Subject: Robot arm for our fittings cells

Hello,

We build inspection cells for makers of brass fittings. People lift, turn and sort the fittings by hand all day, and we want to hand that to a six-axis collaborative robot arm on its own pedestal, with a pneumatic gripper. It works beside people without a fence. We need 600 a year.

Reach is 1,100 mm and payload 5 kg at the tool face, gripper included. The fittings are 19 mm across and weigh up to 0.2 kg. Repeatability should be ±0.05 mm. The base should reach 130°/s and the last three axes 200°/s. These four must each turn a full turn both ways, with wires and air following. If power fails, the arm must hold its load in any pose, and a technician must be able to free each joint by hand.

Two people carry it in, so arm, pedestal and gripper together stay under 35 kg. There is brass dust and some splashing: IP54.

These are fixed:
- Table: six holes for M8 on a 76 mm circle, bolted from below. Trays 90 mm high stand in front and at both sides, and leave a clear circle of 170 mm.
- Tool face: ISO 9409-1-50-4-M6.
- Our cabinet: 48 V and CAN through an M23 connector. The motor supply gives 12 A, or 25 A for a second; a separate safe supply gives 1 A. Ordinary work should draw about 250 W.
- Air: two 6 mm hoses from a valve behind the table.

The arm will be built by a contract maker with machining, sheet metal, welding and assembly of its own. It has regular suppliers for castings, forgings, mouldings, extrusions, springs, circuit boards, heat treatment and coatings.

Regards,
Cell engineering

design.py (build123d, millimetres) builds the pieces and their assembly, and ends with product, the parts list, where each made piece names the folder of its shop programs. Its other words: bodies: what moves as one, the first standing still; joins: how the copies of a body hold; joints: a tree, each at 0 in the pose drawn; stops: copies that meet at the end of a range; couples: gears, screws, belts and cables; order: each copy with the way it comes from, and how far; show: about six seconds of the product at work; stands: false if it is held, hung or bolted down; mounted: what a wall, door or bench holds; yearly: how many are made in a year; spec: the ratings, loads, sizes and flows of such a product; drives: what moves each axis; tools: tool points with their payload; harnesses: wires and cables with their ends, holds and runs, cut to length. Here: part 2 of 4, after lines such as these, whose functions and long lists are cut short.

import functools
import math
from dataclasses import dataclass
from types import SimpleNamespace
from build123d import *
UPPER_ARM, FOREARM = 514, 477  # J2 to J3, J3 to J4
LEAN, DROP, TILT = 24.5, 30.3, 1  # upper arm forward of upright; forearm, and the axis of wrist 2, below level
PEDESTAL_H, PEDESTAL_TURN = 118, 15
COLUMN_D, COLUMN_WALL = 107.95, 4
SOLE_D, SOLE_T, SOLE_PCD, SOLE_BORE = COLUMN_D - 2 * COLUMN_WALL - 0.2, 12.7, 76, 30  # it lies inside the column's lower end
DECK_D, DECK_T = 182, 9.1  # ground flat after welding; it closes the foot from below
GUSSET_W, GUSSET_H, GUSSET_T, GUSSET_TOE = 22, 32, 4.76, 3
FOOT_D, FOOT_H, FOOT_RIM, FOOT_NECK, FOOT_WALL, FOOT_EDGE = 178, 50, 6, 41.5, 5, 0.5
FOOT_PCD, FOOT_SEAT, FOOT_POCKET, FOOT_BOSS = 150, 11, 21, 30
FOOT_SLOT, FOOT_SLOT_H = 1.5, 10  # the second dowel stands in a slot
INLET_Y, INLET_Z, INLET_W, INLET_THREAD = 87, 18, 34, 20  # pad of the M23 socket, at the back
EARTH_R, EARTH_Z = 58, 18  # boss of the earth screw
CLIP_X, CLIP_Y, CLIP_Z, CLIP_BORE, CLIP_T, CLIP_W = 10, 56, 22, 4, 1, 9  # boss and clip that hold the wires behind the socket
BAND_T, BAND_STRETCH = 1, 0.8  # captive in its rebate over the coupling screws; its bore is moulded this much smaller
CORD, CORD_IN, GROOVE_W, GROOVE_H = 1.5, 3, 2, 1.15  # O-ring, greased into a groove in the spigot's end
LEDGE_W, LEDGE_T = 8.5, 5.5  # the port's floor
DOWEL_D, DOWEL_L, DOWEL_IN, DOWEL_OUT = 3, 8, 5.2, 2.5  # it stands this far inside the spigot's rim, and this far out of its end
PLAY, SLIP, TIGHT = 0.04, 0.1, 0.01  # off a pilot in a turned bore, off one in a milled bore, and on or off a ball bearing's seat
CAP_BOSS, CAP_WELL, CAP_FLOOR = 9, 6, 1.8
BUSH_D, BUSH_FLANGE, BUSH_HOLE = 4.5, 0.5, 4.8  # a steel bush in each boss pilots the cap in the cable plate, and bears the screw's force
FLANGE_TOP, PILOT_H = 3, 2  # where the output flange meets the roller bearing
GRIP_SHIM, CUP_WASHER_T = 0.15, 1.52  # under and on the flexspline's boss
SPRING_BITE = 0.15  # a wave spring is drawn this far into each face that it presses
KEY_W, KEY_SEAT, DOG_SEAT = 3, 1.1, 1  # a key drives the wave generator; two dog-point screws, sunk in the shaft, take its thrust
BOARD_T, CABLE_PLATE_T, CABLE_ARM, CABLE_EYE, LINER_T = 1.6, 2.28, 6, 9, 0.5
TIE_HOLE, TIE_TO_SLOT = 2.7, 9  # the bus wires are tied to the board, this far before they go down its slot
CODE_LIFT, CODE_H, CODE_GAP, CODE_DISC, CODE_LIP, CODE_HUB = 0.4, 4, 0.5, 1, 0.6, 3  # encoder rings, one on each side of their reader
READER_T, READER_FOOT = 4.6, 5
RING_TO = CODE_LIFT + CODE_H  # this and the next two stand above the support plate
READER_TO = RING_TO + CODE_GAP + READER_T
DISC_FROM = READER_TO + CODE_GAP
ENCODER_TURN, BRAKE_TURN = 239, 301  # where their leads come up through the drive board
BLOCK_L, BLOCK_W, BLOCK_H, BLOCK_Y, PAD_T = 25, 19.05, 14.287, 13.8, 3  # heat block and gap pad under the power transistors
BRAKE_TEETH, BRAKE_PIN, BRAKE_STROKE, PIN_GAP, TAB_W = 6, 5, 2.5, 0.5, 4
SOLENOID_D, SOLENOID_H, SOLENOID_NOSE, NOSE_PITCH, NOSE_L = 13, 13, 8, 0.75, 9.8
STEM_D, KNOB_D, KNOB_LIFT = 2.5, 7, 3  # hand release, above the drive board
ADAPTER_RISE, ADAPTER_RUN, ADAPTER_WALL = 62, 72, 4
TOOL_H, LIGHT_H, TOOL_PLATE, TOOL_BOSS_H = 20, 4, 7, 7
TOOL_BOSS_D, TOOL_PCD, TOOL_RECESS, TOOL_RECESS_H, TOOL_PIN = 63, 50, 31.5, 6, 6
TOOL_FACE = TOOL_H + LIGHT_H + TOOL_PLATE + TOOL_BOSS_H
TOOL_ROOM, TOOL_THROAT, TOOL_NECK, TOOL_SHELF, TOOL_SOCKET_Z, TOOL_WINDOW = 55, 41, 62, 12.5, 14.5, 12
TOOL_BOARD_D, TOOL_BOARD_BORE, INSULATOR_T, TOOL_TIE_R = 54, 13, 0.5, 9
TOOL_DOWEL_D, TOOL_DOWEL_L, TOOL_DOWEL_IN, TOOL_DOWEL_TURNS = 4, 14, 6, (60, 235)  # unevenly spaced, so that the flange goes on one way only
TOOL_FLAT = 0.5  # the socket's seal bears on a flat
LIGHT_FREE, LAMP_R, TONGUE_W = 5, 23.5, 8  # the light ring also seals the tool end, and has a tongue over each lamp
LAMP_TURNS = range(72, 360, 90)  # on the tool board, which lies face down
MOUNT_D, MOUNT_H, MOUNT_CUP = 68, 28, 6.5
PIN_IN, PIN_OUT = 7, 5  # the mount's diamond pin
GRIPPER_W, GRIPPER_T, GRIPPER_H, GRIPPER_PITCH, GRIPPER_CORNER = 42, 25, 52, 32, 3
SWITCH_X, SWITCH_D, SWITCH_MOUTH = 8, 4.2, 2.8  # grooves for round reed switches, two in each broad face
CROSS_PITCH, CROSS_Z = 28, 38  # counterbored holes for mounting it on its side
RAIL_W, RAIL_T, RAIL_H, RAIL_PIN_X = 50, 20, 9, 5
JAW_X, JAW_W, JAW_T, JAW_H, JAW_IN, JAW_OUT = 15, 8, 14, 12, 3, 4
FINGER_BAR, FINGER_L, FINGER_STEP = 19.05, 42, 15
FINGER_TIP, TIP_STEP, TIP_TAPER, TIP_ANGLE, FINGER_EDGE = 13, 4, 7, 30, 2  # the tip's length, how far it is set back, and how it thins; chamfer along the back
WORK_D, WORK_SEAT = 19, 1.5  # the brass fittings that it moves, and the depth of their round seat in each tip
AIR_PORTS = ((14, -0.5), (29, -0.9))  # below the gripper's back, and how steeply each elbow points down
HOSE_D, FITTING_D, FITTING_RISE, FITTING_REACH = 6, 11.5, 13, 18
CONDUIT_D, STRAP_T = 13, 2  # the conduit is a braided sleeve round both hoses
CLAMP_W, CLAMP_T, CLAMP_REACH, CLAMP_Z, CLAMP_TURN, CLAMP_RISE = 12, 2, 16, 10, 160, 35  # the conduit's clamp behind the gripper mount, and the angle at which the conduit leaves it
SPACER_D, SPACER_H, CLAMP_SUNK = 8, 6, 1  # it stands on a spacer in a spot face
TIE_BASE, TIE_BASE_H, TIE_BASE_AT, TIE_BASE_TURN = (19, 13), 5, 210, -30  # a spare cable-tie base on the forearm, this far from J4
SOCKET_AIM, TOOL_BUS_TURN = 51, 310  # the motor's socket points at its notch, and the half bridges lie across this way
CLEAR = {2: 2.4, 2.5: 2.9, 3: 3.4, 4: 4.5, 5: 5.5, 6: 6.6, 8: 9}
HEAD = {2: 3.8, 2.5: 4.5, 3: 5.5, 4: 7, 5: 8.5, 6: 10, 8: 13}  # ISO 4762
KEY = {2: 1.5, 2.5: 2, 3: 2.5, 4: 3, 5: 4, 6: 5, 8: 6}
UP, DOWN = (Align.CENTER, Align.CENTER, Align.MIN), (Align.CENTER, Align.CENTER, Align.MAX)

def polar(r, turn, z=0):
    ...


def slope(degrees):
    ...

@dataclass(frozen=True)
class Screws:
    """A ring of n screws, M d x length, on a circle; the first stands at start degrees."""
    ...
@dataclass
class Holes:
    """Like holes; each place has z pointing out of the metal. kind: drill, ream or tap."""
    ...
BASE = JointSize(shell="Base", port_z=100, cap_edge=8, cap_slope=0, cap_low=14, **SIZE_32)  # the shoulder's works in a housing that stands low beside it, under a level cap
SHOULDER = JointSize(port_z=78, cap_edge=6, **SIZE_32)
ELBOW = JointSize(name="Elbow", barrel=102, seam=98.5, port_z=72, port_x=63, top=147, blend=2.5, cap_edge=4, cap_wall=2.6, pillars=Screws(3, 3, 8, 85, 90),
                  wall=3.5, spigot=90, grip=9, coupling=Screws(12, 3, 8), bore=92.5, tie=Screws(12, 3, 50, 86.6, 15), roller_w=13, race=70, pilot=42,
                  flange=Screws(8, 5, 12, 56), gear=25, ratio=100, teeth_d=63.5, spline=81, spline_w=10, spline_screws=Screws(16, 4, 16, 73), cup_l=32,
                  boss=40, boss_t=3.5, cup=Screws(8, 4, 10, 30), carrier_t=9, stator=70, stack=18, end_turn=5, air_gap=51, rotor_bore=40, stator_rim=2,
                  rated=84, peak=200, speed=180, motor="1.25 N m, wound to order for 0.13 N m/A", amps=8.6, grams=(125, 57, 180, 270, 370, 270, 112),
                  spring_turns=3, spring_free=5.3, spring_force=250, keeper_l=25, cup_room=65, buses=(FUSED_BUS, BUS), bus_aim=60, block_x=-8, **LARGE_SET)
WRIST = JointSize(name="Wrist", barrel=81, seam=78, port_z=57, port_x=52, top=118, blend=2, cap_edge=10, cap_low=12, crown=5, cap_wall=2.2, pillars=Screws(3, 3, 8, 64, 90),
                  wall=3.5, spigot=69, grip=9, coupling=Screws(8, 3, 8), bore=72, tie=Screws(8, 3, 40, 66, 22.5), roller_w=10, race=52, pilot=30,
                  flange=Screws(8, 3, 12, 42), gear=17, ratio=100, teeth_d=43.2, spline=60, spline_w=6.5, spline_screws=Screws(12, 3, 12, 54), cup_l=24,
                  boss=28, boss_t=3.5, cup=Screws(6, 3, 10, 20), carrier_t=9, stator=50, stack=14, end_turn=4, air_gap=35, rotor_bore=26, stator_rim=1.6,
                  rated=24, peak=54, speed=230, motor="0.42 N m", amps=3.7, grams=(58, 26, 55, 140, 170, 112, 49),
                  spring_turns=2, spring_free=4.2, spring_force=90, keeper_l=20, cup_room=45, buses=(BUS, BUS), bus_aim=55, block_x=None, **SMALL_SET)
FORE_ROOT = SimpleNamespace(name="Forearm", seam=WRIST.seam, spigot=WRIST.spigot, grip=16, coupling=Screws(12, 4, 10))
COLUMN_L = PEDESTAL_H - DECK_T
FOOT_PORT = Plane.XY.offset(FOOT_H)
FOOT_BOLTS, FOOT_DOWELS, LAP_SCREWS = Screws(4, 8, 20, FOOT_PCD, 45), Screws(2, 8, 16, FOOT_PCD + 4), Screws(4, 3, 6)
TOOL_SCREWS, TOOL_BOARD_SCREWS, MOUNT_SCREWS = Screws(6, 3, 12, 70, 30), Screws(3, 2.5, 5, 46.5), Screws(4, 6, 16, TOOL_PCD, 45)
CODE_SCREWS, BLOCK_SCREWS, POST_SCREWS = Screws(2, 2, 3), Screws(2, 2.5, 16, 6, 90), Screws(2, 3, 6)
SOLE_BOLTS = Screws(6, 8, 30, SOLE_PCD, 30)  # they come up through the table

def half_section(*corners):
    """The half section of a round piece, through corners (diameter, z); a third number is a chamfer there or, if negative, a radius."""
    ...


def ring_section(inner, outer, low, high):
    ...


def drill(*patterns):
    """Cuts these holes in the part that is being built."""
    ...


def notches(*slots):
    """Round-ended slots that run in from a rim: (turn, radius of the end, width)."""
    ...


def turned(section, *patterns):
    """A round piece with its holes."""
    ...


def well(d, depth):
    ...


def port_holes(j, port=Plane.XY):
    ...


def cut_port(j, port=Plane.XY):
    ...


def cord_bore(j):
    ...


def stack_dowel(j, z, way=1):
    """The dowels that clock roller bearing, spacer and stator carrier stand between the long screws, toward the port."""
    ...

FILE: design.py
# Foot and pedestal

def foot_skin(stock=0):
    """A cone with a pad for the socket; stock is added at both ends."""
    lean = 2 * slope(2)
    edge = (FOOT_D + lean * stock, -stock) if stock else (FOOT_D, 0, FOOT_EDGE)
    cone = half_section((0, -stock), edge, (FOOT_D - lean * FOOT_RIM, FOOT_RIM, -8), (SHOULDER.seam, FOOT_NECK),
                        (SHOULDER.seam - lean * (FOOT_H - FOOT_NECK + stock), FOOT_H + stock), (0, FOOT_H + stock))
    with BuildPart() as skin:
        revolve(cone, Axis.Z)
        with BuildSketch(Plane.XY.offset(INLET_Z + INLET_W / 2)):
            with Locations((0, INLET_Y - 14)):
                RectangleRounded(INLET_W, 30, 4)
        extrude(amount=-INLET_Z - INLET_W / 2 - stock, taper=-2)
    return skin.part


def foot_room(stock=0):
    """The hollow of the foot, round the bosses of bolts, dowels, earth screw and cable clip"""
    throat, roof = SHOULDER.spigot - 2 * LEDGE_W, FOOT_H - SHOULDER.grip - LEDGE_T
    cone = half_section((0, -4), (FOOT_D - 2 * FOOT_WALL, -4), (FOOT_D - 2 * FOOT_WALL - 1, FOOT_RIM - 1.5), (SHOULDER.seam, roof), (throat + 0.4, roof),
                        (throat - 2 * slope(2) * (SHOULDER.grip + stock), FOOT_H + stock), (0, FOOT_H + stock))
    with BuildPart() as room:
        revolve(cone, Axis.Z)
        with BuildSketch(Plane.XY.offset(-5)):
            with PolarLocations(FOOT_PCD / 2 + 10, FOOT_BOLTS.n, FOOT_BOLTS.start):
                SlotCenterToCenter(20, FOOT_BOSS)
            with PolarLocations(FOOT_DOWELS.pcd / 2 + 10, FOOT_DOWELS.n):
                SlotCenterToCenter(20, 2 * FOOT_DOWELS.d)
        extrude(amount=roof + 6, taper=-2, mode=Mode.SUBTRACT)
        with BuildSketch(Plane.XY.offset(EARTH_Z)):
            with Locations((0, -EARTH_R - 10)):
                SlotCenterToCenter(20, 11, rotation=90)
        extrude(amount=roof + 1 - EARTH_Z, taper=-2, mode=Mode.SUBTRACT)
        with BuildSketch(Plane.XY.offset(INLET_Z + INLET_W / 2 - 5)):
            with Locations((0, INLET_Y - 22)):
                RectangleRounded(INLET_W - 10, 30, 2)
        extrude(amount=-INLET_Z - INLET_W / 2 + 1, taper=-2)
        with BuildSketch(Plane.XY.offset(CLIP_Z)):
            with Locations((CLIP_X, CLIP_Y)):
                Circle(4.5)
        extrude(amount=roof + 1 - CLIP_Z, taper=-2, mode=Mode.SUBTRACT)
    return room.part


def foot_holes():
    return [Holes(FOOT_BOLTS.axial(0, -1), CLEAR[8], FOOT_SEAT), Holes(FOOT_DOWELS.axial(0, -1), FOOT_DOWELS.d + 0.03, 8, "ream", True),
            Holes([Location((0, -EARTH_R, EARTH_Z), (180, 0, 0))], 4, 8, "tap", True), Holes([Location((0, INLET_Y, INLET_Z), (-90, 0, 0))], INLET_THREAD, 8, "tap"),
            Holes([Location((CLIP_X, CLIP_Y, CLIP_Z), (180, 0, 0))], 4, 8, "tap", True)]


def foot_pockets():
    return [(FOOT_BOLTS.start + 90 * k, (FOOT_PCD - FOOT_POCKET) / 2, FOOT_POCKET) for k in range(FOOT_BOLTS.n)]


def make_foot():
    skin, room = foot_skin(), foot_room()
    with BuildPart() as piece:
        add(skin)
        add(room, mode=Mode.SUBTRACT)
        split(bisect_by=Plane.XZ.offset(-INLET_Y), keep=Keep.TOP)
        extrude(Pos(0, 0, FOOT_SEAT) * notches(*foot_pockets()), FOOT_H, mode=Mode.SUBTRACT)
        cut_port(SHOULDER, FOOT_PORT)
        drill(*foot_holes())
        dowels = foot_holes()[1]
        with BuildSketch(Pos(dowels.places[1].position)):
            SlotCenterToCenter(FOOT_SLOT, dowels.d + 0.02)
        extrude(amount=FOOT_SLOT_H, mode=Mode.SUBTRACT)
    return piece.part


def sole_holes():
    return Holes(SOLE_BOLTS.axial(0, -1), SOLE_BOLTS.d, SOLE_T, "tap")


def make_sole_plate():
    return turned(ring_section(SOLE_BORE, SOLE_D, 0, SOLE_T), sole_holes())


def deck_section():
    return ring_section(0, DECK_D, 0, DECK_T)


def deck_holes():
    return [Holes(FOOT_BOLTS.axial(DECK_T), FOOT_BOLTS.d, DECK_T, "tap"), Holes(FOOT_DOWELS.axial(DECK_T), FOOT_DOWELS.d, DECK_T, "ream")]


def make_deck_plate():
    return turned(deck_section(), *deck_holes())


def make_column():
    return turned(ring_section(COLUMN_D - 2 * COLUMN_WALL, COLUMN_D, 0, COLUMN_L))


def make_gusset():
    with BuildPart() as piece:
        with BuildSketch():
            Polygon((0, 0), (GUSSET_W, 0), (GUSSET_W, GUSSET_TOE), (GUSSET_TOE, GUSSET_H), (0, GUSSET_H), align=None)
        extrude(amount=GUSSET_T)
    return piece.part


# Tool end: z = 0 is the seam of J6, and the tool lies toward -z

def tool_housing_section():
    j = WRIST
    return half_section((j.spigot, 0, 0.4), (j.seam - 2 * BAND_T, 0), (j.seam - 2 * BAND_T, -j.grip), (j.seam, -j.grip), (j.seam, -TOOL_H, 0.3), (TOOL_ROOM, -TOOL_H, 0.3),
                        (TOOL_ROOM, -TOOL_SHELF), (TOOL_THROAT, -TOOL_SHELF), (TOOL_THROAT, -j.grip), (j.spigot, -j.grip))


TOOL_SOCKET = Plane((TOOL_FLAT - WRIST.seam / 2, 0, -TOOL_SOCKET_Z), (0, 1, 0), (-1, 0, 0)).location


def tool_dowels(z, way=1):
    return [Location(polar(TOOL_SCREWS.pcd / 2, turn, z), (0 if way > 0 else 180, 0, 0)) for turn in TOOL_DOWEL_TURNS]


def tool_housing_holes():
    return [*port_holes(WRIST), Holes(TOOL_SCREWS.axial(-TOOL_H, -1), 3, 5.5, "tap", True), Holes(TOOL_BOARD_SCREWS.axial(-TOOL_SHELF, -1), 2.5, TOOL_SHELF - WRIST.grip, "tap"),
            Holes([Location((TOOL_WINDOW / 2 - TOOL_ROOM / 2 + 0.2, 0, -WRIST.grip))], TOOL_WINDOW, TOOL_SHELF - WRIST.grip, "mill"),
            Holes([TOOL_SOCKET], 8, (WRIST.seam - TOOL_ROOM) / 2 + 2, "tap", fine=1), Holes(tool_dowels(-TOOL_H, -1), TOOL_DOWEL_D, TOOL_DOWEL_IN, "ream", True)]


def make_tool_housing():
    with BuildPart() as piece:
        revolve(tool_housing_section(), Axis.Z)
        split(bisect_by=Plane(TOOL_SOCKET), keep=Keep.BOTTOM)
        drill(*tool_housing_holes())
    return piece.part


def make_light_ring():
    """Translucent; squeezed, it swells out flush."""
    tongues = notches(*[(turn, LAMP_R - 3, TONGUE_W) for turn, *_ in tool_flange_windows()])
    with BuildPart() as piece:
        with BuildSketch() as opening:
            Circle(TOOL_NECK / 2 + 0.8)
            add(tongues, mode=Mode.SUBTRACT)
        Cylinder(WRIST.seam / 2 - 0.5, LIGHT_FREE, align=UP)
        extrude(opening.sketch, LIGHT_FREE, mode=Mode.SUBTRACT)
        drill(Holes(TOOL_SCREWS.axial(LIGHT_FREE), 3.8, LIGHT_FREE), Holes(tool_dowels(LIGHT_FREE), TOOL_DOWEL_D, LIGHT_FREE))
    return piece.part


def tool_flange_section():
    back, front = -TOOL_H - LIGHT_H, TOOL_BOSS_H - TOOL_FACE
    return half_section((0, back), (TOOL_ROOM - 3, back), (TOOL_ROOM - 3, 1.5 - TOOL_H), (TOOL_ROOM - PLAY, 1.5 - TOOL_H, 0.3), (TOOL_ROOM - PLAY, -TOOL_H), (TOOL_NECK, -TOOL_H), (TOOL_NECK, back),
                        (WRIST.seam, back, 0.3), (WRIST.seam, front, 1.5), (TOOL_BOSS_D - PLAY, front), (TOOL_BOSS_D - PLAY, -TOOL_FACE, 0.5), (TOOL_RECESS, -TOOL_FACE, 0.5),
                        (TOOL_RECESS, TOOL_RECESS_H - TOOL_FACE), (0, TOOL_RECESS_H - TOOL_FACE))


def tool_flange_holes():
    return [Holes(MOUNT_SCREWS.axial(-TOOL_FACE, -1), 6, 9, "tap", True), Holes([Location((0, TOOL_PCD / 2, -TOOL_FACE), (180, 0, 0))], TOOL_PIN, 6, "ream", True),
            Holes(TOOL_SCREWS.axial(TOOL_BOSS_H - TOOL_FACE, -1), CLEAR[3], TOOL_PLATE, well=well(3, 3.5)),
            Holes(tool_dowels(-TOOL_H - LIGHT_H), TOOL_DOWEL_D + 0.03, TOOL_DOWEL_L - TOOL_DOWEL_IN - LIGHT_H + 0.5, "ream", True)]


def tool_flange_windows():
    """The light ring's tongues reach in through these."""
    return [(-turn % 360, 15, TOOL_WINDOW) for turn in LAMP_TURNS]


def make_tool_flange():
    with BuildPart() as piece:
        revolve(tool_flange_section(), Axis.Z)
        drill(*tool_flange_holes())
        extrude(Pos(0, 0, -TOOL_H - LIGHT_H) * notches(*tool_flange_windows()), TOOL_H, mode=Mode.SUBTRACT)
    return piece.part


def make_board_insulator():
    with BuildPart() as piece:
        revolve(ring_section(TOOL_THROAT - 2, TOOL_BOARD_D, 0, INSULATOR_T), Axis.Z)
        extrude(notches((180, 0, TOOL_WINDOW)), INSULATOR_T, mode=Mode.SUBTRACT)
        drill(Holes(TOOL_BOARD_SCREWS.axial(INSULATOR_T), CLEAR[2.5], INSULATOR_T))
    return piece.part


def make_tool_board():
    with BuildPart() as piece:
        revolve(ring_section(TOOL_BOARD_BORE, TOOL_BOARD_D, 0, BOARD_T), Axis.Z)
        extrude(notches((180, 19, TOOL_WINDOW)), BOARD_T, mode=Mode.SUBTRACT)
        drill(Holes(TOOL_BOARD_SCREWS.axial(BOARD_T), 2.7, BOARD_T))
        drill(Holes([Rot(0, 0, TOOL_BUS_TURN) * Pos(TOOL_TIE_R, y, BOARD_T) for y in (-3.5, 3.5)], TIE_HOLE, BOARD_T))
    return piece.part


# Gripper: the mount's z = 0 is the tool face, the gripper's its own back

GRIPPER_SCREWS, RAIL_SCREWS, CLIP_SCREW, CLAMP_SCREW = Screws(2, 5, 20, GRIPPER_PITCH), Screws(2, 3, 10, 11, 90), Screws(1, 4, 8), Screws(1, 4, 16)
CLAMP_HOLE = Plane(polar(MOUNT_D / 2, CLAMP_TURN, -CLAMP_Z), (0, 0, 1), polar(1, CLAMP_TURN)).location


def gripper_mount_section():
    return half_section((12, 0, 0.5), (TOOL_BOSS_D, 0), (TOOL_BOSS_D, MOUNT_CUP, 0.4), (MOUNT_D, MOUNT_CUP, 0.4), (MOUNT_D, -MOUNT_H, 1), (12, -MOUNT_H, 0.5))


def gripper_mount_holes():
    return [Holes(MOUNT_SCREWS.axial(-MOUNT_H, -1), CLEAR[6], MOUNT_H, well=well(6, MOUNT_H - 8.5)), Holes(GRIPPER_SCREWS.axial(0), CLEAR[5], MOUNT_H, well=well(5, MOUNT_H - 12)),
            Holes([Pos(0, TOOL_PCD / 2, 0)], TOOL_PIN, PIN_IN, "ream", True), Holes([CLAMP_HOLE], CLAMP_SCREW.d, 10.5, "tap", True, well=(SPACER_D + 1, CLAMP_SUNK))]


def make_gripper_mount():
    return turned(gripper_mount_section(), *gripper_mount_holes())


def finger_holes():
    return [Holes([Pos(JAW_H / 2 - 1, y, FINGER_BAR - FINGER_STEP) for y in (-3.5, 3.5)], CLEAR[3], FINGER_BAR - FINGER_STEP)]


def make_finger():
    """Lies along x with its gripping face up: a tang for the jaw, a shoulder that the work stops on, and a tapered tip with a round seat."""
    tang, root, tip, face = FINGER_BAR - FINGER_STEP, JAW_H - 1, FINGER_L - FINGER_TIP, FINGER_BAR - TIP_STEP
    with BuildPart() as piece:
        with BuildSketch(Plane.YZ) as bar:
            Rectangle(FINGER_BAR, FINGER_BAR, align=(Align.CENTER, Align.MIN))
            chamfer(bar.vertices().group_by(Axis.Y)[0], FINGER_EDGE)
        extrude(amount=FINGER_L)
        with BuildSketch(Plane.XZ):
            Polygon((0, 0), (FINGER_L - TIP_TAPER / slope(TIP_ANGLE), 0), (FINGER_L, TIP_TAPER), (FINGER_L, face), (tip, face), (tip, FINGER_BAR), (root, FINGER_BAR), (root, tang), (0, tang), align=None)
        extrude(amount=FINGER_BAR, both=True, mode=Mode.INTERSECT)
        with BuildSketch(Plane.YZ.offset(tip)):
            with Locations((0, face - WORK_SEAT + WORK_D / 2)):
                Circle(WORK_D / 2)
        extrude(amount=FINGER_TIP, mode=Mode.SUBTRACT)
        drill(*finger_holes())
    return piece.part


# Bought units. Gear sets and roller bearings are made to the maker's order: wave generator keyed, it and the boss bored for the cable tube and, in sizes 32 and 25,
# the high-torque series with its circular spline ground down from 110 and 85

def roller_track(j, grow):
    """The crossed rollers, as one ridge round the inner ring"""
    mid, half = (j.roller_from + j.roller_to) / 2, j.roller_w / 4
    return [(j.race + grow, mid - half), (j.race + 2 * half + grow, mid), (j.race + grow, mid + half)]


def make_roller_outer_ring(j):
    """Its pilot reaches through the housing's web into the spacer."""
    pilot, top = j.spline - 0.02, j.web_to + PILOT_H
    section = half_section((j.race + 0.3, j.roller_from), *roller_track(j, 0.3), (j.race + 0.3, j.roller_to), (pilot - 4, j.roller_to), (pilot - 4, top), (pilot, top, 0.4), (pilot, j.roller_to),
                           (j.bore - PLAY, j.roller_to, 0.5), (j.bore - PLAY, j.roller_from))
    return turned(section, Holes(j.tie.axial(j.roller_to) + j.keepers.axial(j.roller_to), CLEAR[j.tie.d], j.roller_w), Holes([stack_dowel(j, j.roller_to)], DOWEL_D + 0.1, 4.5))


def make_roller_inner_ring(j):
    """A ground recess centres the flexspline's boss."""
    recess, pad = FLANGE_TOP + PILOT_H + 0.3, j.boss_from - GRIP_SHIM
    section = half_section((j.pilot, FLANGE_TOP, 0.5), (j.race, FLANGE_TOP), *roller_track(j, 0), (j.race, j.roller_to), (j.boss, j.roller_to, 0.3), (j.boss, pad),
                           (j.tube + 1, pad), (j.tube + 1, recess), (j.pilot, recess))
    return turned(section, *roller_threads(j))


def roller_threads(j):
    return [Holes(j.flange.axial(FLANGE_TOP, -1), j.flange.d, 1.5 * j.flange.d + 2, "tap"), Holes(j.cup.axial(j.boss_from - GRIP_SHIM), j.cup.d, j.cup.length - j.boss_t, "tap")]


def make_circular_spline(j):
    low = j.spline_from
    section = half_section((j.teeth_d + 0.2, low, 0.5), (j.spline - 0.02, low, 0.5), (j.spline - 0.02, j.cup_to, 0.6), (j.teeth_d + 0.2, j.cup_to))  # teeth drawn as a smooth face
    return turned(section, Holes(j.spline_screws.axial(j.cup_to), CLEAR[j.spline_screws.d], j.spline_w))


def make_flexspline(j):
    out, low, teeth, boss, boss_to = j.teeth_d - 0.4, j.cup_from, j.spline_from, j.boss - 0.02, j.boss_from + j.boss_t
    section = half_section((j.tube + 1, j.boss_from), (boss, j.boss_from, 0.2), (boss, low + 0.5), (out - 0.8, low + 0.5, -2), (out - 0.8, teeth - 1), (out, teeth), (out, j.cup_to - 0.2),
                           (out - 2, j.cup_to - 0.2), (out - 2, low + 1.1, -1.4), (boss, low + 1.1), (boss, boss_to), (j.tube + 1, boss_to))
    return turned(section, Holes(j.cup.axial(boss_to), CLEAR[j.cup.d], j.boss_t))


def set_screw_pair(r, z, turn):
    """Two places round a hub, a quarter turn apart."""
    return [Plane(polar(r, t, z), (0, 0, 1), polar(1, t)).location for t in (turn, turn + 90)]


def cam_set_screws(j, r):
    return set_screw_pair(r, (j.shaft_from + j.spline_from) / 2, 90)


def cam_threads(j):
    return [Holes(cam_set_screws(j, j.cam_hub / 2), j.set_screw[0], (j.cam_hub - j.shaft) / 2 + 0.5, "tap")]


def make_wave_generator(j):
    """On a hollow hub that reaches into the cup. The oval cam and its flexible bearing are one round disc"""
    out, balls, low, high = j.teeth_d - 2.7, 0.82 * j.teeth_d, j.spline_from, j.cup_to - 0.3
    seat_to, lip = j.shaft_from - 1, j.tube + 3.5
    section = half_section((j.tube_seal[0], j.cam_from, 0.3), (j.cam_hub, j.cam_from, 0.5), (j.cam_hub, low), (out, low, 0.5), (out, high), (balls + 2, high), (balls + 2, high - 2), (balls - 2, high - 2),
                           (balls - 2, high), (j.shaft, high, 0.4), (j.shaft, j.shaft_from), (lip, j.shaft_from), (lip, seat_to), (j.tube_seal[0], seat_to))
    with BuildPart() as piece:
        revolve(section, Axis.Z)
        with Locations((j.key_seat.origin.X, 0, j.shaft_from + 1)):
            Box(KEY_W + 0.2, KEY_W, j.cup_l, align=(Align.MIN, Align.CENTER, Align.MIN), mode=Mode.SUBTRACT)  # keyway
        drill(*cam_threads(j))
    return piece.part


def make_key(j):
    with BuildPart() as piece:
        with BuildSketch():
            SlotOverall(j.key_l, KEY_W)
        extrude(amount=KEY_W)
    return piece.part


def make_stator(j):
    coils = half_section(*[(d, z, 1) for d, z in ((j.air_gap + 2.6, -j.end_turn), (j.stator - 2 * j.stator_rim, -j.end_turn), (j.stator - 2 * j.stator_rim, j.stack + j.end_turn), (j.air_gap + 2.6, j.stack + j.end_turn))])
    with BuildPart() as piece:
        revolve(half_section((j.air_gap, 0), (j.stator, 0, 0.3), (j.stator, j.stack), (j.air_gap, j.stack)), Axis.Z)
        with PolarLocations(j.air_gap / 2, 18):
            Box(2.4, 1.2, j.stack, align=UP, mode=Mode.SUBTRACT)  # mouths of the slots
        revolve(coils, Axis.Z)
    return piece.part


def make_rotor(j):
    outer = j.air_gap - 1.2
    with BuildPart() as piece:
        revolve(half_section((j.rotor_bore, -2, 0.5), (outer, -2), (outer, j.stack + 2), (j.rotor_bore, j.stack + 2)), Axis.Z)
        with Locations((0, 0, -2)):
            with PolarLocations(outer / 2, 20):
                Box(3, 0.5, j.stack + 4, align=UP, mode=Mode.SUBTRACT)  # between the magnets
    return piece.part


def raceway(d, width):
    return [(d, 0.7 * width), (d - 0.2 * width, 0.5 * width), (d, 0.3 * width)]


def make_inner_ring(bore, outer, width):
    mid = bore + (outer - bore) / 3
    return turned(half_section((bore, 0, 0.3), (mid, 0), *raceway(mid, width)[::-1], (mid, width), (bore, width, 0.3)))


def make_outer_ring(bore, outer, width):
    """One solid with its balls and shields, which lie behind the faces"""
    mid, land = bore + (outer - bore) / 3 + 0.1, outer - (outer - bore) / 3
    return turned(half_section((mid, 0.3), (land, 0.3), (land, 0), (outer, 0, 0.3), (outer, width, 0.3), (land, width), (land, width - 0.3), (mid, width - 0.3), *raceway(mid, width)))


def make_lip_seal(bore, outer, w):
    return turned(half_section((bore + 1.5, w), (outer, w), (outer, 0, 0.3), (outer - 2, 0), (outer - 2, w - 1), (bore + 2.5, w - 1), (bore + 1.2, 0.5), (bore, 0.5), (bore, 1)))


def make_wave_spring(bore, outer, strip, height, turns=1):
    """Flat wire with three waves a turn, at its working height; the turns lie in each other."""
    layer = strip + 0.02
    rise = (height - strip - (turns - 1) * layer) / 2 + SPRING_BITE
    rims = [Edge.make_spline([polar(d / 2, turn, rise + polar(rise, 3 * turn).X + (turn - 30) // 360 * layer - SPRING_BITE) for turn in range(40, 360 * turns + 20, 10)]) for d in (bore, outer)]
    with BuildPart() as piece:
        extrude(Face.make_surface_from_curves(*rims), strip, dir=(0, 0, 1))
    return piece.part


def brake_spring_sizes(j):
    return j.shaft_step + 0.6, j.star_hub - 0.6, j.spring_strip, j.spring_h, j.spring_turns


def make_retaining_ring(j):
    """Its two turns are drawn as one slit ring"""
    with BuildPart() as piece:
        revolve(Rot(0, 0, 182) * ring_section(j.snap_groove[0], j.shaft_step + 3, 0, j.snap_t), Axis.Z, 356)
    return piece.part


def make_bearing_retaining_ring(j):
    """A light spiral ring of one turn, no higher than the bearing's inner ring."""
    bore, (wall, thickness) = j.thrust_groove[0], j.thrust_ring
    with BuildPart() as piece:
        revolve(ring_section(bore, bore + 2 * wall, 0, thickness), Axis.Z, 350)
    return piece.part


# The encoder: z = 0 is the support plate's face

def motor_ring_screws(r):
    return set_screw_pair(r, RING_TO - CODE_H / 2, 135)


def output_ring_screws(r):
    return set_screw_pair(r, DISC_FROM + CODE_DISC + 1.2, 135)


def motor_ring_threads(j):
    return Holes(motor_ring_screws(j.code / 2), CODE_SCREWS.d, (j.code - j.shaft) / 2 + 0.3, "tap")


def output_ring_threads(j):
    return Holes(output_ring_screws(j.tube / 2 + CODE_HUB), CODE_SCREWS.d, CODE_HUB + 0.3, "tap")


def make_motor_ring(j):
    """Its neck seats on the rear bearing's inner ring."""
    neck, seat = j.shaft + 2.5, j.rear_to - j.plate_to
    return turned(half_section((j.shaft, seat, 0.3), (neck, seat), (neck, CODE_LIFT), (j.code, CODE_LIFT), (j.code, RING_TO), (j.shaft, RING_TO)), motor_ring_threads(j))


def make_output_ring(j):
    """A lip in its hub seats on the cable tube's end."""
    hub, disc_to, top = j.tube + 2 * CODE_HUB, DISC_FROM + CODE_DISC, DISC_FROM + CODE_H
    section = half_section((j.tube, DISC_FROM, 0.3), (j.code, DISC_FROM), (j.code, disc_to), (hub, disc_to), (hub, top), (j.tube_bore, top), (j.tube_bore, top - CODE_LIP), (j.tube, top - CODE_LIP))
    return turned(section, output_ring_threads(j))


def make_reader(j):
    """Stands on three feet between the two rings and scans each all round; it also holds the cable tube's bearing."""
    low, seat, feet = READER_TO - READER_T, READER_TO - j.steady[1], j.reader_screws
    section = half_section((j.steady[0] - 2, low), (j.code, low), (j.code, READER_TO), (j.steady[0] + 0.025, READER_TO, 0.3), (j.steady[0] + 0.025, seat), (j.steady[0] - 2, seat))
    with BuildPart() as piece:
        revolve(section, Axis.Z)
        with BuildSketch(Plane.XY.offset(low)):
            with PolarLocations(j.code / 2, feet.n, feet.start):
                Rectangle(4, 3.5)
            with PolarLocations(j.code / 2, 1, ENCODER_TURN):  # the lead leaves here
                Rectangle(6, 7)
        extrude(amount=READER_T)
        with Locations(*feet.axial(0)):
            Cylinder(READER_FOOT / 2, READER_TO, align=UP)
        drill(Holes(feet.axial(READER_TO), 2.2, READER_TO))
    return piece.part


def make_liner(j):
    """Keeps the twisting wires off the metal, from the flange's mouth to its own flared end."""
    bore, outer, top = j.tube_bore - 2 * LINER_T, j.tube_bore + 0.09, j.tube_to + CODE_LIP
    return turned(half_section((bore, j.tube_from + 0.3), (outer, j.tube_from + 0.3, 0.3), (outer, top), (j.tube + 0.5, top), (j.tube + 0.5, top + LINER_T), (bore, top + LINER_T, -2 * LINER_T)))


def make_gap_pad():
    with BuildPart() as piece:
        Box(BLOCK_L, BLOCK_W - 2, PAD_T, align=UP)
    return piece.part


def make_cap_bush():
    top = CAP_FLOOR + BUSH_FLANGE
    return turned(half_section((3.3, -CABLE_PLATE_T), (BUSH_D, -CABLE_PLATE_T, 0.3), (BUSH_D, CAP_FLOOR), (CAP_WELL - 0.2, CAP_FLOOR), (CAP_WELL - 0.2, top), (3.3, top)))


def make_p_clip(bore, wall, width, reach):
    """Its two tabs lie on z = 0, and the loop toward -x."""
    r = bore / 2 + wall
    with BuildPart() as piece:
        with BuildSketch(Plane.XZ):
            with Locations((-reach, 0)):
                Rectangle(reach + width / 2, 2 * CLIP_T, align=Align.MIN)
            with Locations((-reach, r)):
                Circle(r)
                Circle(bore / 2, mode=Mode.SUBTRACT)
        extrude(amount=width / 2, both=True)
        drill(Holes([Pos(0, 0, 2 * CLIP_T)], CLEAR[4], 2 * CLIP_T))
    return piece.part


def make_tie_base(size, tube):
    """z = 0 is the top of the tube or barrel, which runs along x."""
    length, width = size
    with BuildPart() as piece:
        with BuildSketch(Plane.XY.offset(1.5)):
            RectangleRounded(length, width, 2)
        extrude(amount=-TIE_BASE_H)
        with BuildSketch():
            RectangleRounded(length / 2 + 1, 7.5, 1.5)
        extrude(amount=TIE_BASE_H, taper=10)
        with Locations((0, 0, 1.5)):
            Box(5, width, 2, align=UP, mode=Mode.SUBTRACT)
        with Locations((0, 0, -tube / 2)):
            Cylinder(tube / 2, 2 * length, rotation=(0, 90, 0), mode=Mode.SUBTRACT)
    return piece.part


PLUNGER_FROM, PLUNGER_TO = 7, 9  # the pin's collar inside the solenoid, pulled in


def make_solenoid():
    """z = 0 is the face that seats on the support plate; the steel nose guides the pin to just above the star."""
    guide, low = BRAKE_PIN + 0.06, PLUNGER_FROM - BRAKE_STROKE
    return turned(half_section((guide, -NOSE_L), (SOLENOID_NOSE, -NOSE_L, 0.4), (SOLENOID_NOSE, 0), (SOLENOID_D, 0), (SOLENOID_D, SOLENOID_H, 0.8), (STEM_D + 0.2, SOLENOID_H),
                               (STEM_D + 0.2, PLUNGER_TO), (KNOB_D + 0.2, PLUNGER_TO), (KNOB_D + 0.2, low), (guide, low)))

def make_brake_pin(j):
    """Pulled in, as under power: the brake is off. Its spring lies inside the solenoid. With the cap off, the knob frees the joint by hand."""
    knob = j.board_to + KNOB_LIFT + BRAKE_STROKE - j.coil_from
    return turned(half_section((0, -NOSE_L), (BRAKE_PIN, -NOSE_L, 0.2), (BRAKE_PIN, PLUNGER_FROM), (KNOB_D, PLUNGER_FROM), (KNOB_D, PLUNGER_TO), (STEM_D, PLUNGER_TO),
                               (STEM_D, knob), (KNOB_D, knob), (KNOB_D, knob + 2, 0.5), (0, knob + 2)))


def make_pillar(height):
    with BuildPart() as piece:
        with BuildSketch():
            RegularPolygon(2.75, 6, major_radius=False)
        extrude(amount=height)
        Cylinder(1.5, 6, align=DOWN)
        drill(pillar_thread(height))
    return piece.part


def pillar_thread(height):
    return Holes([Pos(0, 0, height)], 3, min(height - 1.5, 6), "tap")


def key_socket(across, top, depth):
    with BuildSketch(Plane.XY.offset(top)) as hexagon:
        RegularPolygon(across / 2, 6, major_radius=False)
    extrude(hexagon.sketch, -depth, mode=Mode.SUBTRACT)


@functools.cache
def make_cap_screw(d, length):
    with BuildPart() as piece:
        revolve(half_section((0, -length), (d, -length, 0.12 * d), (d, 0), (HEAD[d], 0), (HEAD[d], d, 0.1 * d), (0, d)), Axis.Z)
        key_socket(KEY[d], d, 0.55 * d)
    return piece.part


@functools.cache
def make_sunk_screw(d, length):
    with BuildPart() as piece:
        revolve(half_section((0, -length), (d, -length, 0.1 * d), (d, -0.62 * d), (2.24 * d, 0), (0, 0)), Axis.Z)
        key_socket(KEY[d] - 0.5, 0, 0.44 * d)
    return piece.part


def make_button_screw(d, length):
    with BuildPart() as piece:
        revolve(half_section((0, -length), (d, -length, 0.12 * d), (d, 0), (1.9 * d, 0), (1.9 * d, 0.08 * d), (1.73 * d, 0.22 * d), (0.9 * d, 0.55 * d), (0, 0.55 * d)), Axis.Z)
        key_socket(KEY[d] - 0.5, 0.55 * d, 0.35 * d)
    return piece.part


def make_post_nut():
    with BuildPart() as piece:
        with BuildSketch():
            RegularPolygon(2.75, 6, major_radius=False)
            Circle(1.5, mode=Mode.SUBTRACT)
        extrude(amount=2.4)
    return piece.part


def make_set_screw(d, length, dog=0):
    tip = [(dog, -length), (dog, DOG_SEAT + 0.3 - length), (d, DOG_SEAT + 0.3 - length, 0.1 * d)] if dog else [(d, -length, 0.12 * d)]
    with BuildPart() as piece:
        revolve(half_section((0, -length), *tip, (d, 0), (0, 0)), Axis.Z)
        key_socket(d / 2, 0, d / 2)
    return piece.part


def make_dowel(d, length):
    return turned(half_section((0, 0), (d, 0, 0.1 * d), (d, length, 0.1 * d), (0, length)))


def make_diamond_pin():
    """Its head bears along x alone, so it clocks the mount and leaves the centring to the boss."""
    shank, head = TOOL_PIN + 2 * TIGHT, TOOL_PIN - TIGHT
    with BuildPart() as piece:
        revolve(half_section((0, 0), (shank, 0, 0.6), (shank, PIN_IN), (head, PIN_IN), (head, PIN_IN + PIN_OUT, 0.6), (0, PIN_IN + PIN_OUT)), Axis.Z)
        with BuildSketch(Plane.XY.offset(PIN_IN)):
            Circle(TOOL_PIN)
            Polygon((0.75 * TOOL_PIN, 0), (0, 0.4 * TOOL_PIN), (-0.75 * TOOL_PIN, 0), (0, -0.4 * TOOL_PIN), align=None, mode=Mode.SUBTRACT)
        extrude(amount=PIN_OUT, mode=Mode.SUBTRACT)
    return piece.part


def make_o_ring(j):
    with BuildPart() as piece:
        Torus((cord_bore(j) + CORD) / 2, CORD / 2)
    return piece.part


def make_socket(thread, depth, across, barrel, length):
    """A round panel socket: its threaded tail points to -z."""
    with BuildPart() as piece:
        Cylinder(thread / 2, depth, align=DOWN)
        with BuildSketch():
            RegularPolygon(across / 2, 6, major_radius=False)
        extrude(amount=length / 5)
        Cylinder(barrel / 2, length, align=UP)
        with Locations((0, 0, length)):
            Cylinder(0.4 * barrel, length / 2, align=DOWN, mode=Mode.SUBTRACT)
        with Locations((0, 0, length / 2)):
            with PolarLocations(barrel / 4, 8):
                Cylinder(barrel / 24, length / 3, align=UP)
    return piece.part


def air_ports():
    return [Plane((GRIPPER_W / 2, 0, -z), (0, 1, fall), (1, 0, 0)).location for z, fall in AIR_PORTS]


def gripper_threads():
    return [Holes(GRIPPER_SCREWS.axial(0), 5, 10, "tap"), Holes(air_ports(), 5, 5.5, "tap"), Holes(RAIL_SCREWS.axial(-GRIPPER_H, -1), 3, 6.5, "tap")]


def make_gripper_body():
    """An extruded cylinder block with a pilot on its back."""
    with BuildPart() as piece:
        with BuildSketch() as section:
            Rectangle(GRIPPER_W, GRIPPER_T)
            chamfer(section.vertices(), GRIPPER_CORNER)
            with GridLocations(2 * SWITCH_X, GRIPPER_T - SWITCH_D - 1.2, 2, 2):
                Circle(SWITCH_D / 2, mode=Mode.SUBTRACT)
            with GridLocations(2 * SWITCH_X, GRIPPER_T, 2, 2):
                Rectangle(SWITCH_MOUTH, SWITCH_D, mode=Mode.SUBTRACT)
        extrude(amount=-GRIPPER_H)
        Cylinder(6 - PLAY / 2, 2, align=UP)
        mouths = [Location((x * CROSS_PITCH / 2, y * GRIPPER_T / 2, -CROSS_Z), (-90 * y, 0, 0)) for x in (-1, 1) for y in (-1, 1)]
        drill(*gripper_threads(), Holes(mouths, CLEAR[3], GRIPPER_T / 2 + 1, well=well(3, 3.5)))
    return piece.part


def make_gripper_rail():
    """The jaws' guide, screwed under the body; z = 0 is its back."""
    with BuildPart() as piece:
        Box(RAIL_W, RAIL_T, RAIL_H, align=DOWN)
        chamfer(piece.edges().filter_by(Axis.Z) + piece.edges().group_by(Axis.Z)[0], 0.8)
        with GridLocations(2 * JAW_X + JAW_OUT - JAW_IN, 0, 2, 1):  # a T-slot for each jaw
            Box(JAW_W + JAW_IN + JAW_OUT, JAW_T + 0.1, RAIL_H, align=DOWN, mode=Mode.SUBTRACT)
            Box(JAW_W + JAW_IN + JAW_OUT, JAW_T + 3.1, RAIL_H / 2 + 0.05, align=DOWN, mode=Mode.SUBTRACT)
        drill(Holes([Location((x * RAIL_PIN_X, y * RAIL_T / 2, -RAIL_H / 2), (-90 * y, 0, 0)) for x in (-1, 1) for y in (-1, 1)], 3, 1),
              Holes(RAIL_SCREWS.axial(-RAIL_H, -1), CLEAR[3], RAIL_H, well=well(3, 3.5)))
    return piece.part


def jaw_threads():
    return [Holes([Location((JAW_W / 2, y, -JAW_H / 2), (0, 90, 0)) for y in (-3.5, 3.5)], 3, JAW_W, "tap")]


def make_gripper_jaw():
    """z = 0 is the rail's face."""
    with BuildPart() as piece:
        with Locations((0, 0, RAIL_H - 0.05)):
            Box(JAW_W, JAW_T, JAW_H + RAIL_H - 0.05, align=DOWN)
            Box(JAW_W, JAW_T + 3, RAIL_H / 2 - 0.05, align=DOWN)
        drill(*jaw_threads())
    return piece.part


def make_air_fitting():
    """A hexagon on its stud, the swivelling elbow, and the release collar at the hose's mouth."""
    with BuildPart() as piece:
        with BuildSketch():
            RegularPolygon(4, 6, major_radius=False)
        extrude(amount=4)
        Cylinder(2.5, 4, align=DOWN)
        revolve(half_section((0, 4), (FITTING_D + 0.5, 4, 0.8), (FITTING_D + 0.5, FITTING_RISE + FITTING_D / 2 + 1.5, -1.2), (0, FITTING_RISE + FITTING_D / 2 + 1.5)), Axis.Z)
        with Locations(Location((0, 0, FITTING_RISE), (0, 90, 0))):
            Cylinder(FITTING_D / 2, FITTING_REACH - 3, align=UP)
            Cylinder(HOSE_D / 2 + 1, FITTING_REACH, align=UP)
        with Locations(Location((FITTING_REACH, 0, FITTING_RISE), (0, 90, 0))):
            Cylinder(FITTING_D / 2, 1.5, align=DOWN)
            Cylinder(HOSE_D / 2 + 0.1, 14, align=DOWN, mode=Mode.SUBTRACT)
    return piece.part


def make_clamp_spacer():
    return turned(ring_section(CLAMP_SCREW.d + 0.3, SPACER_D, 0, SPACER_H))


def make_strap(s):
    """Webbing round the tube and the conduit, which lies toward +x."""
    r, small = s.tube / 2 + STRAP_T, CONDUIT_D / 2 / s.eye.z_dir.Z + STRAP_T
    with BuildPart() as piece:
        for z in (-s.width / 2, s.width / 2):
            x, y, _ = s.eye.origin + s.eye.z_dir * z / s.eye.z_dir.Z
            aim, spread = math.degrees(math.atan2(y, x)), math.degrees(math.acos((r - small) / math.hypot(x, y)))
            with BuildSketch(Plane.XY.offset(z)):
                with BuildLine():
                    loop = CenterArc((x, y), small, aim - spread, 2 * spread)
                    Polyline(loop @ 1, polar(r - STRAP_T / 2, aim + spread), polar(r - STRAP_T / 2, aim - spread), loop @ 0)
                make_face()
        loft(ruled=True)
        Cylinder(r, s.width)
        if s.buckle:
            with BuildSketch():
                with PolarLocations(r + 4, 1, s.buckle):
                    RectangleRounded(26, 28, 6)
                with PolarLocations(r + 9, 1, s.buckle):
                    RectangleRounded(10, 20, 3, mode=Mode.SUBTRACT)
            extrude(amount=s.width / 2 - 4, both=True)
        Cylinder(s.tube / 2, s.width, mode=Mode.SUBTRACT)
        with Locations(s.eye):
            Cylinder(CONDUIT_D / 2, 1.5 * s.width, mode=Mode.SUBTRACT)
    return piece.part


# Where the joints stand

X, Y, Z = Vector(1, 0, 0), Vector(0, 1, 0), Vector(0, 0, 1)
ALONG_UPPER, ALONG_FORE, ALONG_WRIST, TOOL_UP = Z.rotate(Axis.Y, LEAN), X.rotate(Axis.Y, DROP), X.rotate(Axis.Y, TILT), Z.rotate(Axis.Y, TILT)
FLIP = Rot(180, 0, 0)


def lift(z):
    return Pos(0, 0, z)


def frame_at(centre, j, axis, port):
    """A housing whose port's axis crosses its own at centre; axis points to its cap."""
    return Plane(centre - axis * j.port_z, port, axis).location


def point(frame, *xyz):
    return [round(v, 3) for v in (frame * Pos(*xyz)).position]


def way(frame, *xyz):
    return [round(v, 5) for v in (frame * Pos(*xyz)).position - frame.position]


PEDESTAL = Rot(0, 0, PEDESTAL_TURN)
FOOT = PEDESTAL * lift(PEDESTAL_H)
CENTRE_1 = Z * (PEDESTAL_H + FOOT_H + BASE.port_z)
CENTRE_2 = CENTRE_1 - Y * (BASE.port_x + SHOULDER.port_z)
CENTRE_3 = CENTRE_2 + ALONG_UPPER * UPPER_ARM
CENTRE_4 = CENTRE_3 + Y * (ELBOW.port_z + ADAPTER_RISE) + ALONG_FORE * FOREARM
CENTRE_5 = CENTRE_4 - Y * (WRIST.port_x + WRIST.port_z)
CENTRE_6 = CENTRE_5 + ALONG_WRIST * (WRIST.port_x + WRIST.port_z)
FRAMES = [frame_at(CENTRE_1, BASE, Z, -Y), frame_at(CENTRE_2, SHOULDER, -Y, ALONG_UPPER), frame_at(CENTRE_3, ELBOW, -Y, -ALONG_UPPER),
          frame_at(CENTRE_4, WRIST, Y, -ALONG_FORE), frame_at(CENTRE_5, WRIST, -ALONG_WRIST, Y), frame_at(CENTRE_6, WRIST, TOOL_UP, -ALONG_WRIST)]
PORTS = [frame * j.port.location for frame, j in zip(FRAMES, (BASE, SHOULDER, ELBOW, WRIST, WRIST, WRIST))]
ADAPTER = frame_at(CENTRE_3, ELBOW, -Y, ALONG_FORE)
TOOL = FRAMES[5]
MOUNT = TOOL * lift(-TOOL_FACE)
GRIPPER = MOUNT * lift(-MOUNT_H)

# The list of pieces and their copies

WHITE, SATIN, BLACK = "#e9e7ee", "#d2c5bf anodised aluminium", "#18181b anodised aluminium"
ALUMINIUM, CAST = "aluminium 6061-T6", "aluminium A356"
PIECES, PLACES, BODIES, JOINS, JOINTS, COUPLES, DRIVES, STOPS, ORDER = {}, {}, {"ground": []}, [], [], [], [], [], []


def made(material, finish, **more):
    return {"material": material, "finish": finish, **more}


def bought(name, material, finish, grams, *patterns, male=None):
    threads = [{"male": False, "d": h.d, "pitch": h.pitch, "from": point(p, 0, 0, 0), "to": point(p, 0, 0, -h.depth)} for h in patterns for p in h.places]
    if male:
        threads.append({"male": True, "d": male[0], "pitch": male[1], "from": [0, 0, 0], "to": [0, 0, -male[2]]})
    return {"bought": name, "material": material, "finish": finish, "grams": grams, **({"threads": threads} if threads else {})}


def standard(name, finish="steel"):
    return {"bought": name, "finish": finish}


def copy(piece, entry, body, place):
    """Lists one more copy of a piece, and gives its name."""
    PIECES[piece] = entry if "bought" in entry else {"folder": piece.lower().replace(" ", "_"), **entry}
    PLACES.setdefault(piece, []).append(place)
    name = f"{piece}-{len(PLACES[piece])}"
    BODIES.setdefault(body, []).append(name)
    return name


def screws(size, body, frame, places, kind="Cap screw"):
    """Screws that clamp metal are set with thread locker; cap screws are of class 12.9."""
    thread, norm = f"M{size.d:g}x{size.length:g}", {"Cap screw": "ISO4762", "Sunk screw": "ISO10642", "Button screw": "ISO7380", "Set screw": "ISO4026"}[kind]
    return [copy(f"{kind} {thread}", standard(f"{norm} {thread}", "blackened steel"), body, frame * place) for place in places]


def put(copies, frame, side=1, travel=60):
    """A step of the order: these copies come along the frame's z, from that side."""
    return {"put": [copies] if isinstance(copies, str) else list(copies), "from": way(frame, 0, 0, side), "travel": travel}


def put_each(copies, travel=15):
    """A step for each screw, along its own axis."""
    return [put(name, PLACES[name.rpartition("-")[0]][int(name.rpartition("-")[2]) - 1], 1, travel) for name in copies]


def group(name, *steps):
    ORDER.append({"group": name, "steps": list(steps)})
    return "@" + name


def join(how, *pairs):
    JOINS.extend([*pair, how] for pair in pairs)


def dress_spigot(spigot, j, body, port):
    """The steps that give a spigot its dowel and O-ring."""
    pin = copy("Coupling dowel", standard(f"ISO2338 {DOWEL_D}x{DOWEL_L}"), body, port * Pos(j.spigot / 2 - DOWEL_IN, 0, -j.grip - DOWEL_OUT))
    ring = copy(f"{(WRIST if j is FORE_ROOT else j).name} O-ring", standard(f"ORING {cord_bore(j):g}x{CORD}", "black rubber"), body, port * lift(GROOVE_H / 2 - j.grip))
    join("press", (pin, spigot))
    return [put(pin, port, -1, 12), put(ring, port, -1, 12)]


def wave_spring(name, bore, outer, strip, height, turns=1):
    grams = round(math.pi / 4 * (outer ** 2 - bore ** 2) * strip * turns * 0.00785, 1)
    return {**bought(f"{name} at {height:g}, {outer:g} x {bore:g}", "spring steel", "bright steel", grams), "flexible": True}


def ball_bearing(piece, entry, place, inner_body, outer_body):
    return [copy(f"{piece} inner ring", entry, inner_body, place), copy(f"{piece} outer ring", entry, outer_body, place)]


def pillars(height, body, frame, places):
    entry = bought(f"brass board pillar M3, {height} high, with stud", "brass", "brass", 0.2 * height + 0.3, pillar_thread(height), male=(3, 0.5, 6))
    return [copy(f"Pillar {height}", entry, body, frame * place) for place in places]


def fit_clip(piece, entry, body, seat, bore, wall, reach, size=CLIP_SCREW):
    """A P-clip under its screw: the steps, and the hold that it gives a harness."""
    clip, screw = copy(piece, entry, body, seat), screws(size, body, seat, [lift(2 * CLIP_T)])
    return SimpleNamespace(steps=[put(clip, seat), put(screw, seat)], name=clip, hold={"by": clip, "at": point(seat, -reach, 0, bore / 2 + wall), "along": way(seat, 0, 1, 0)})
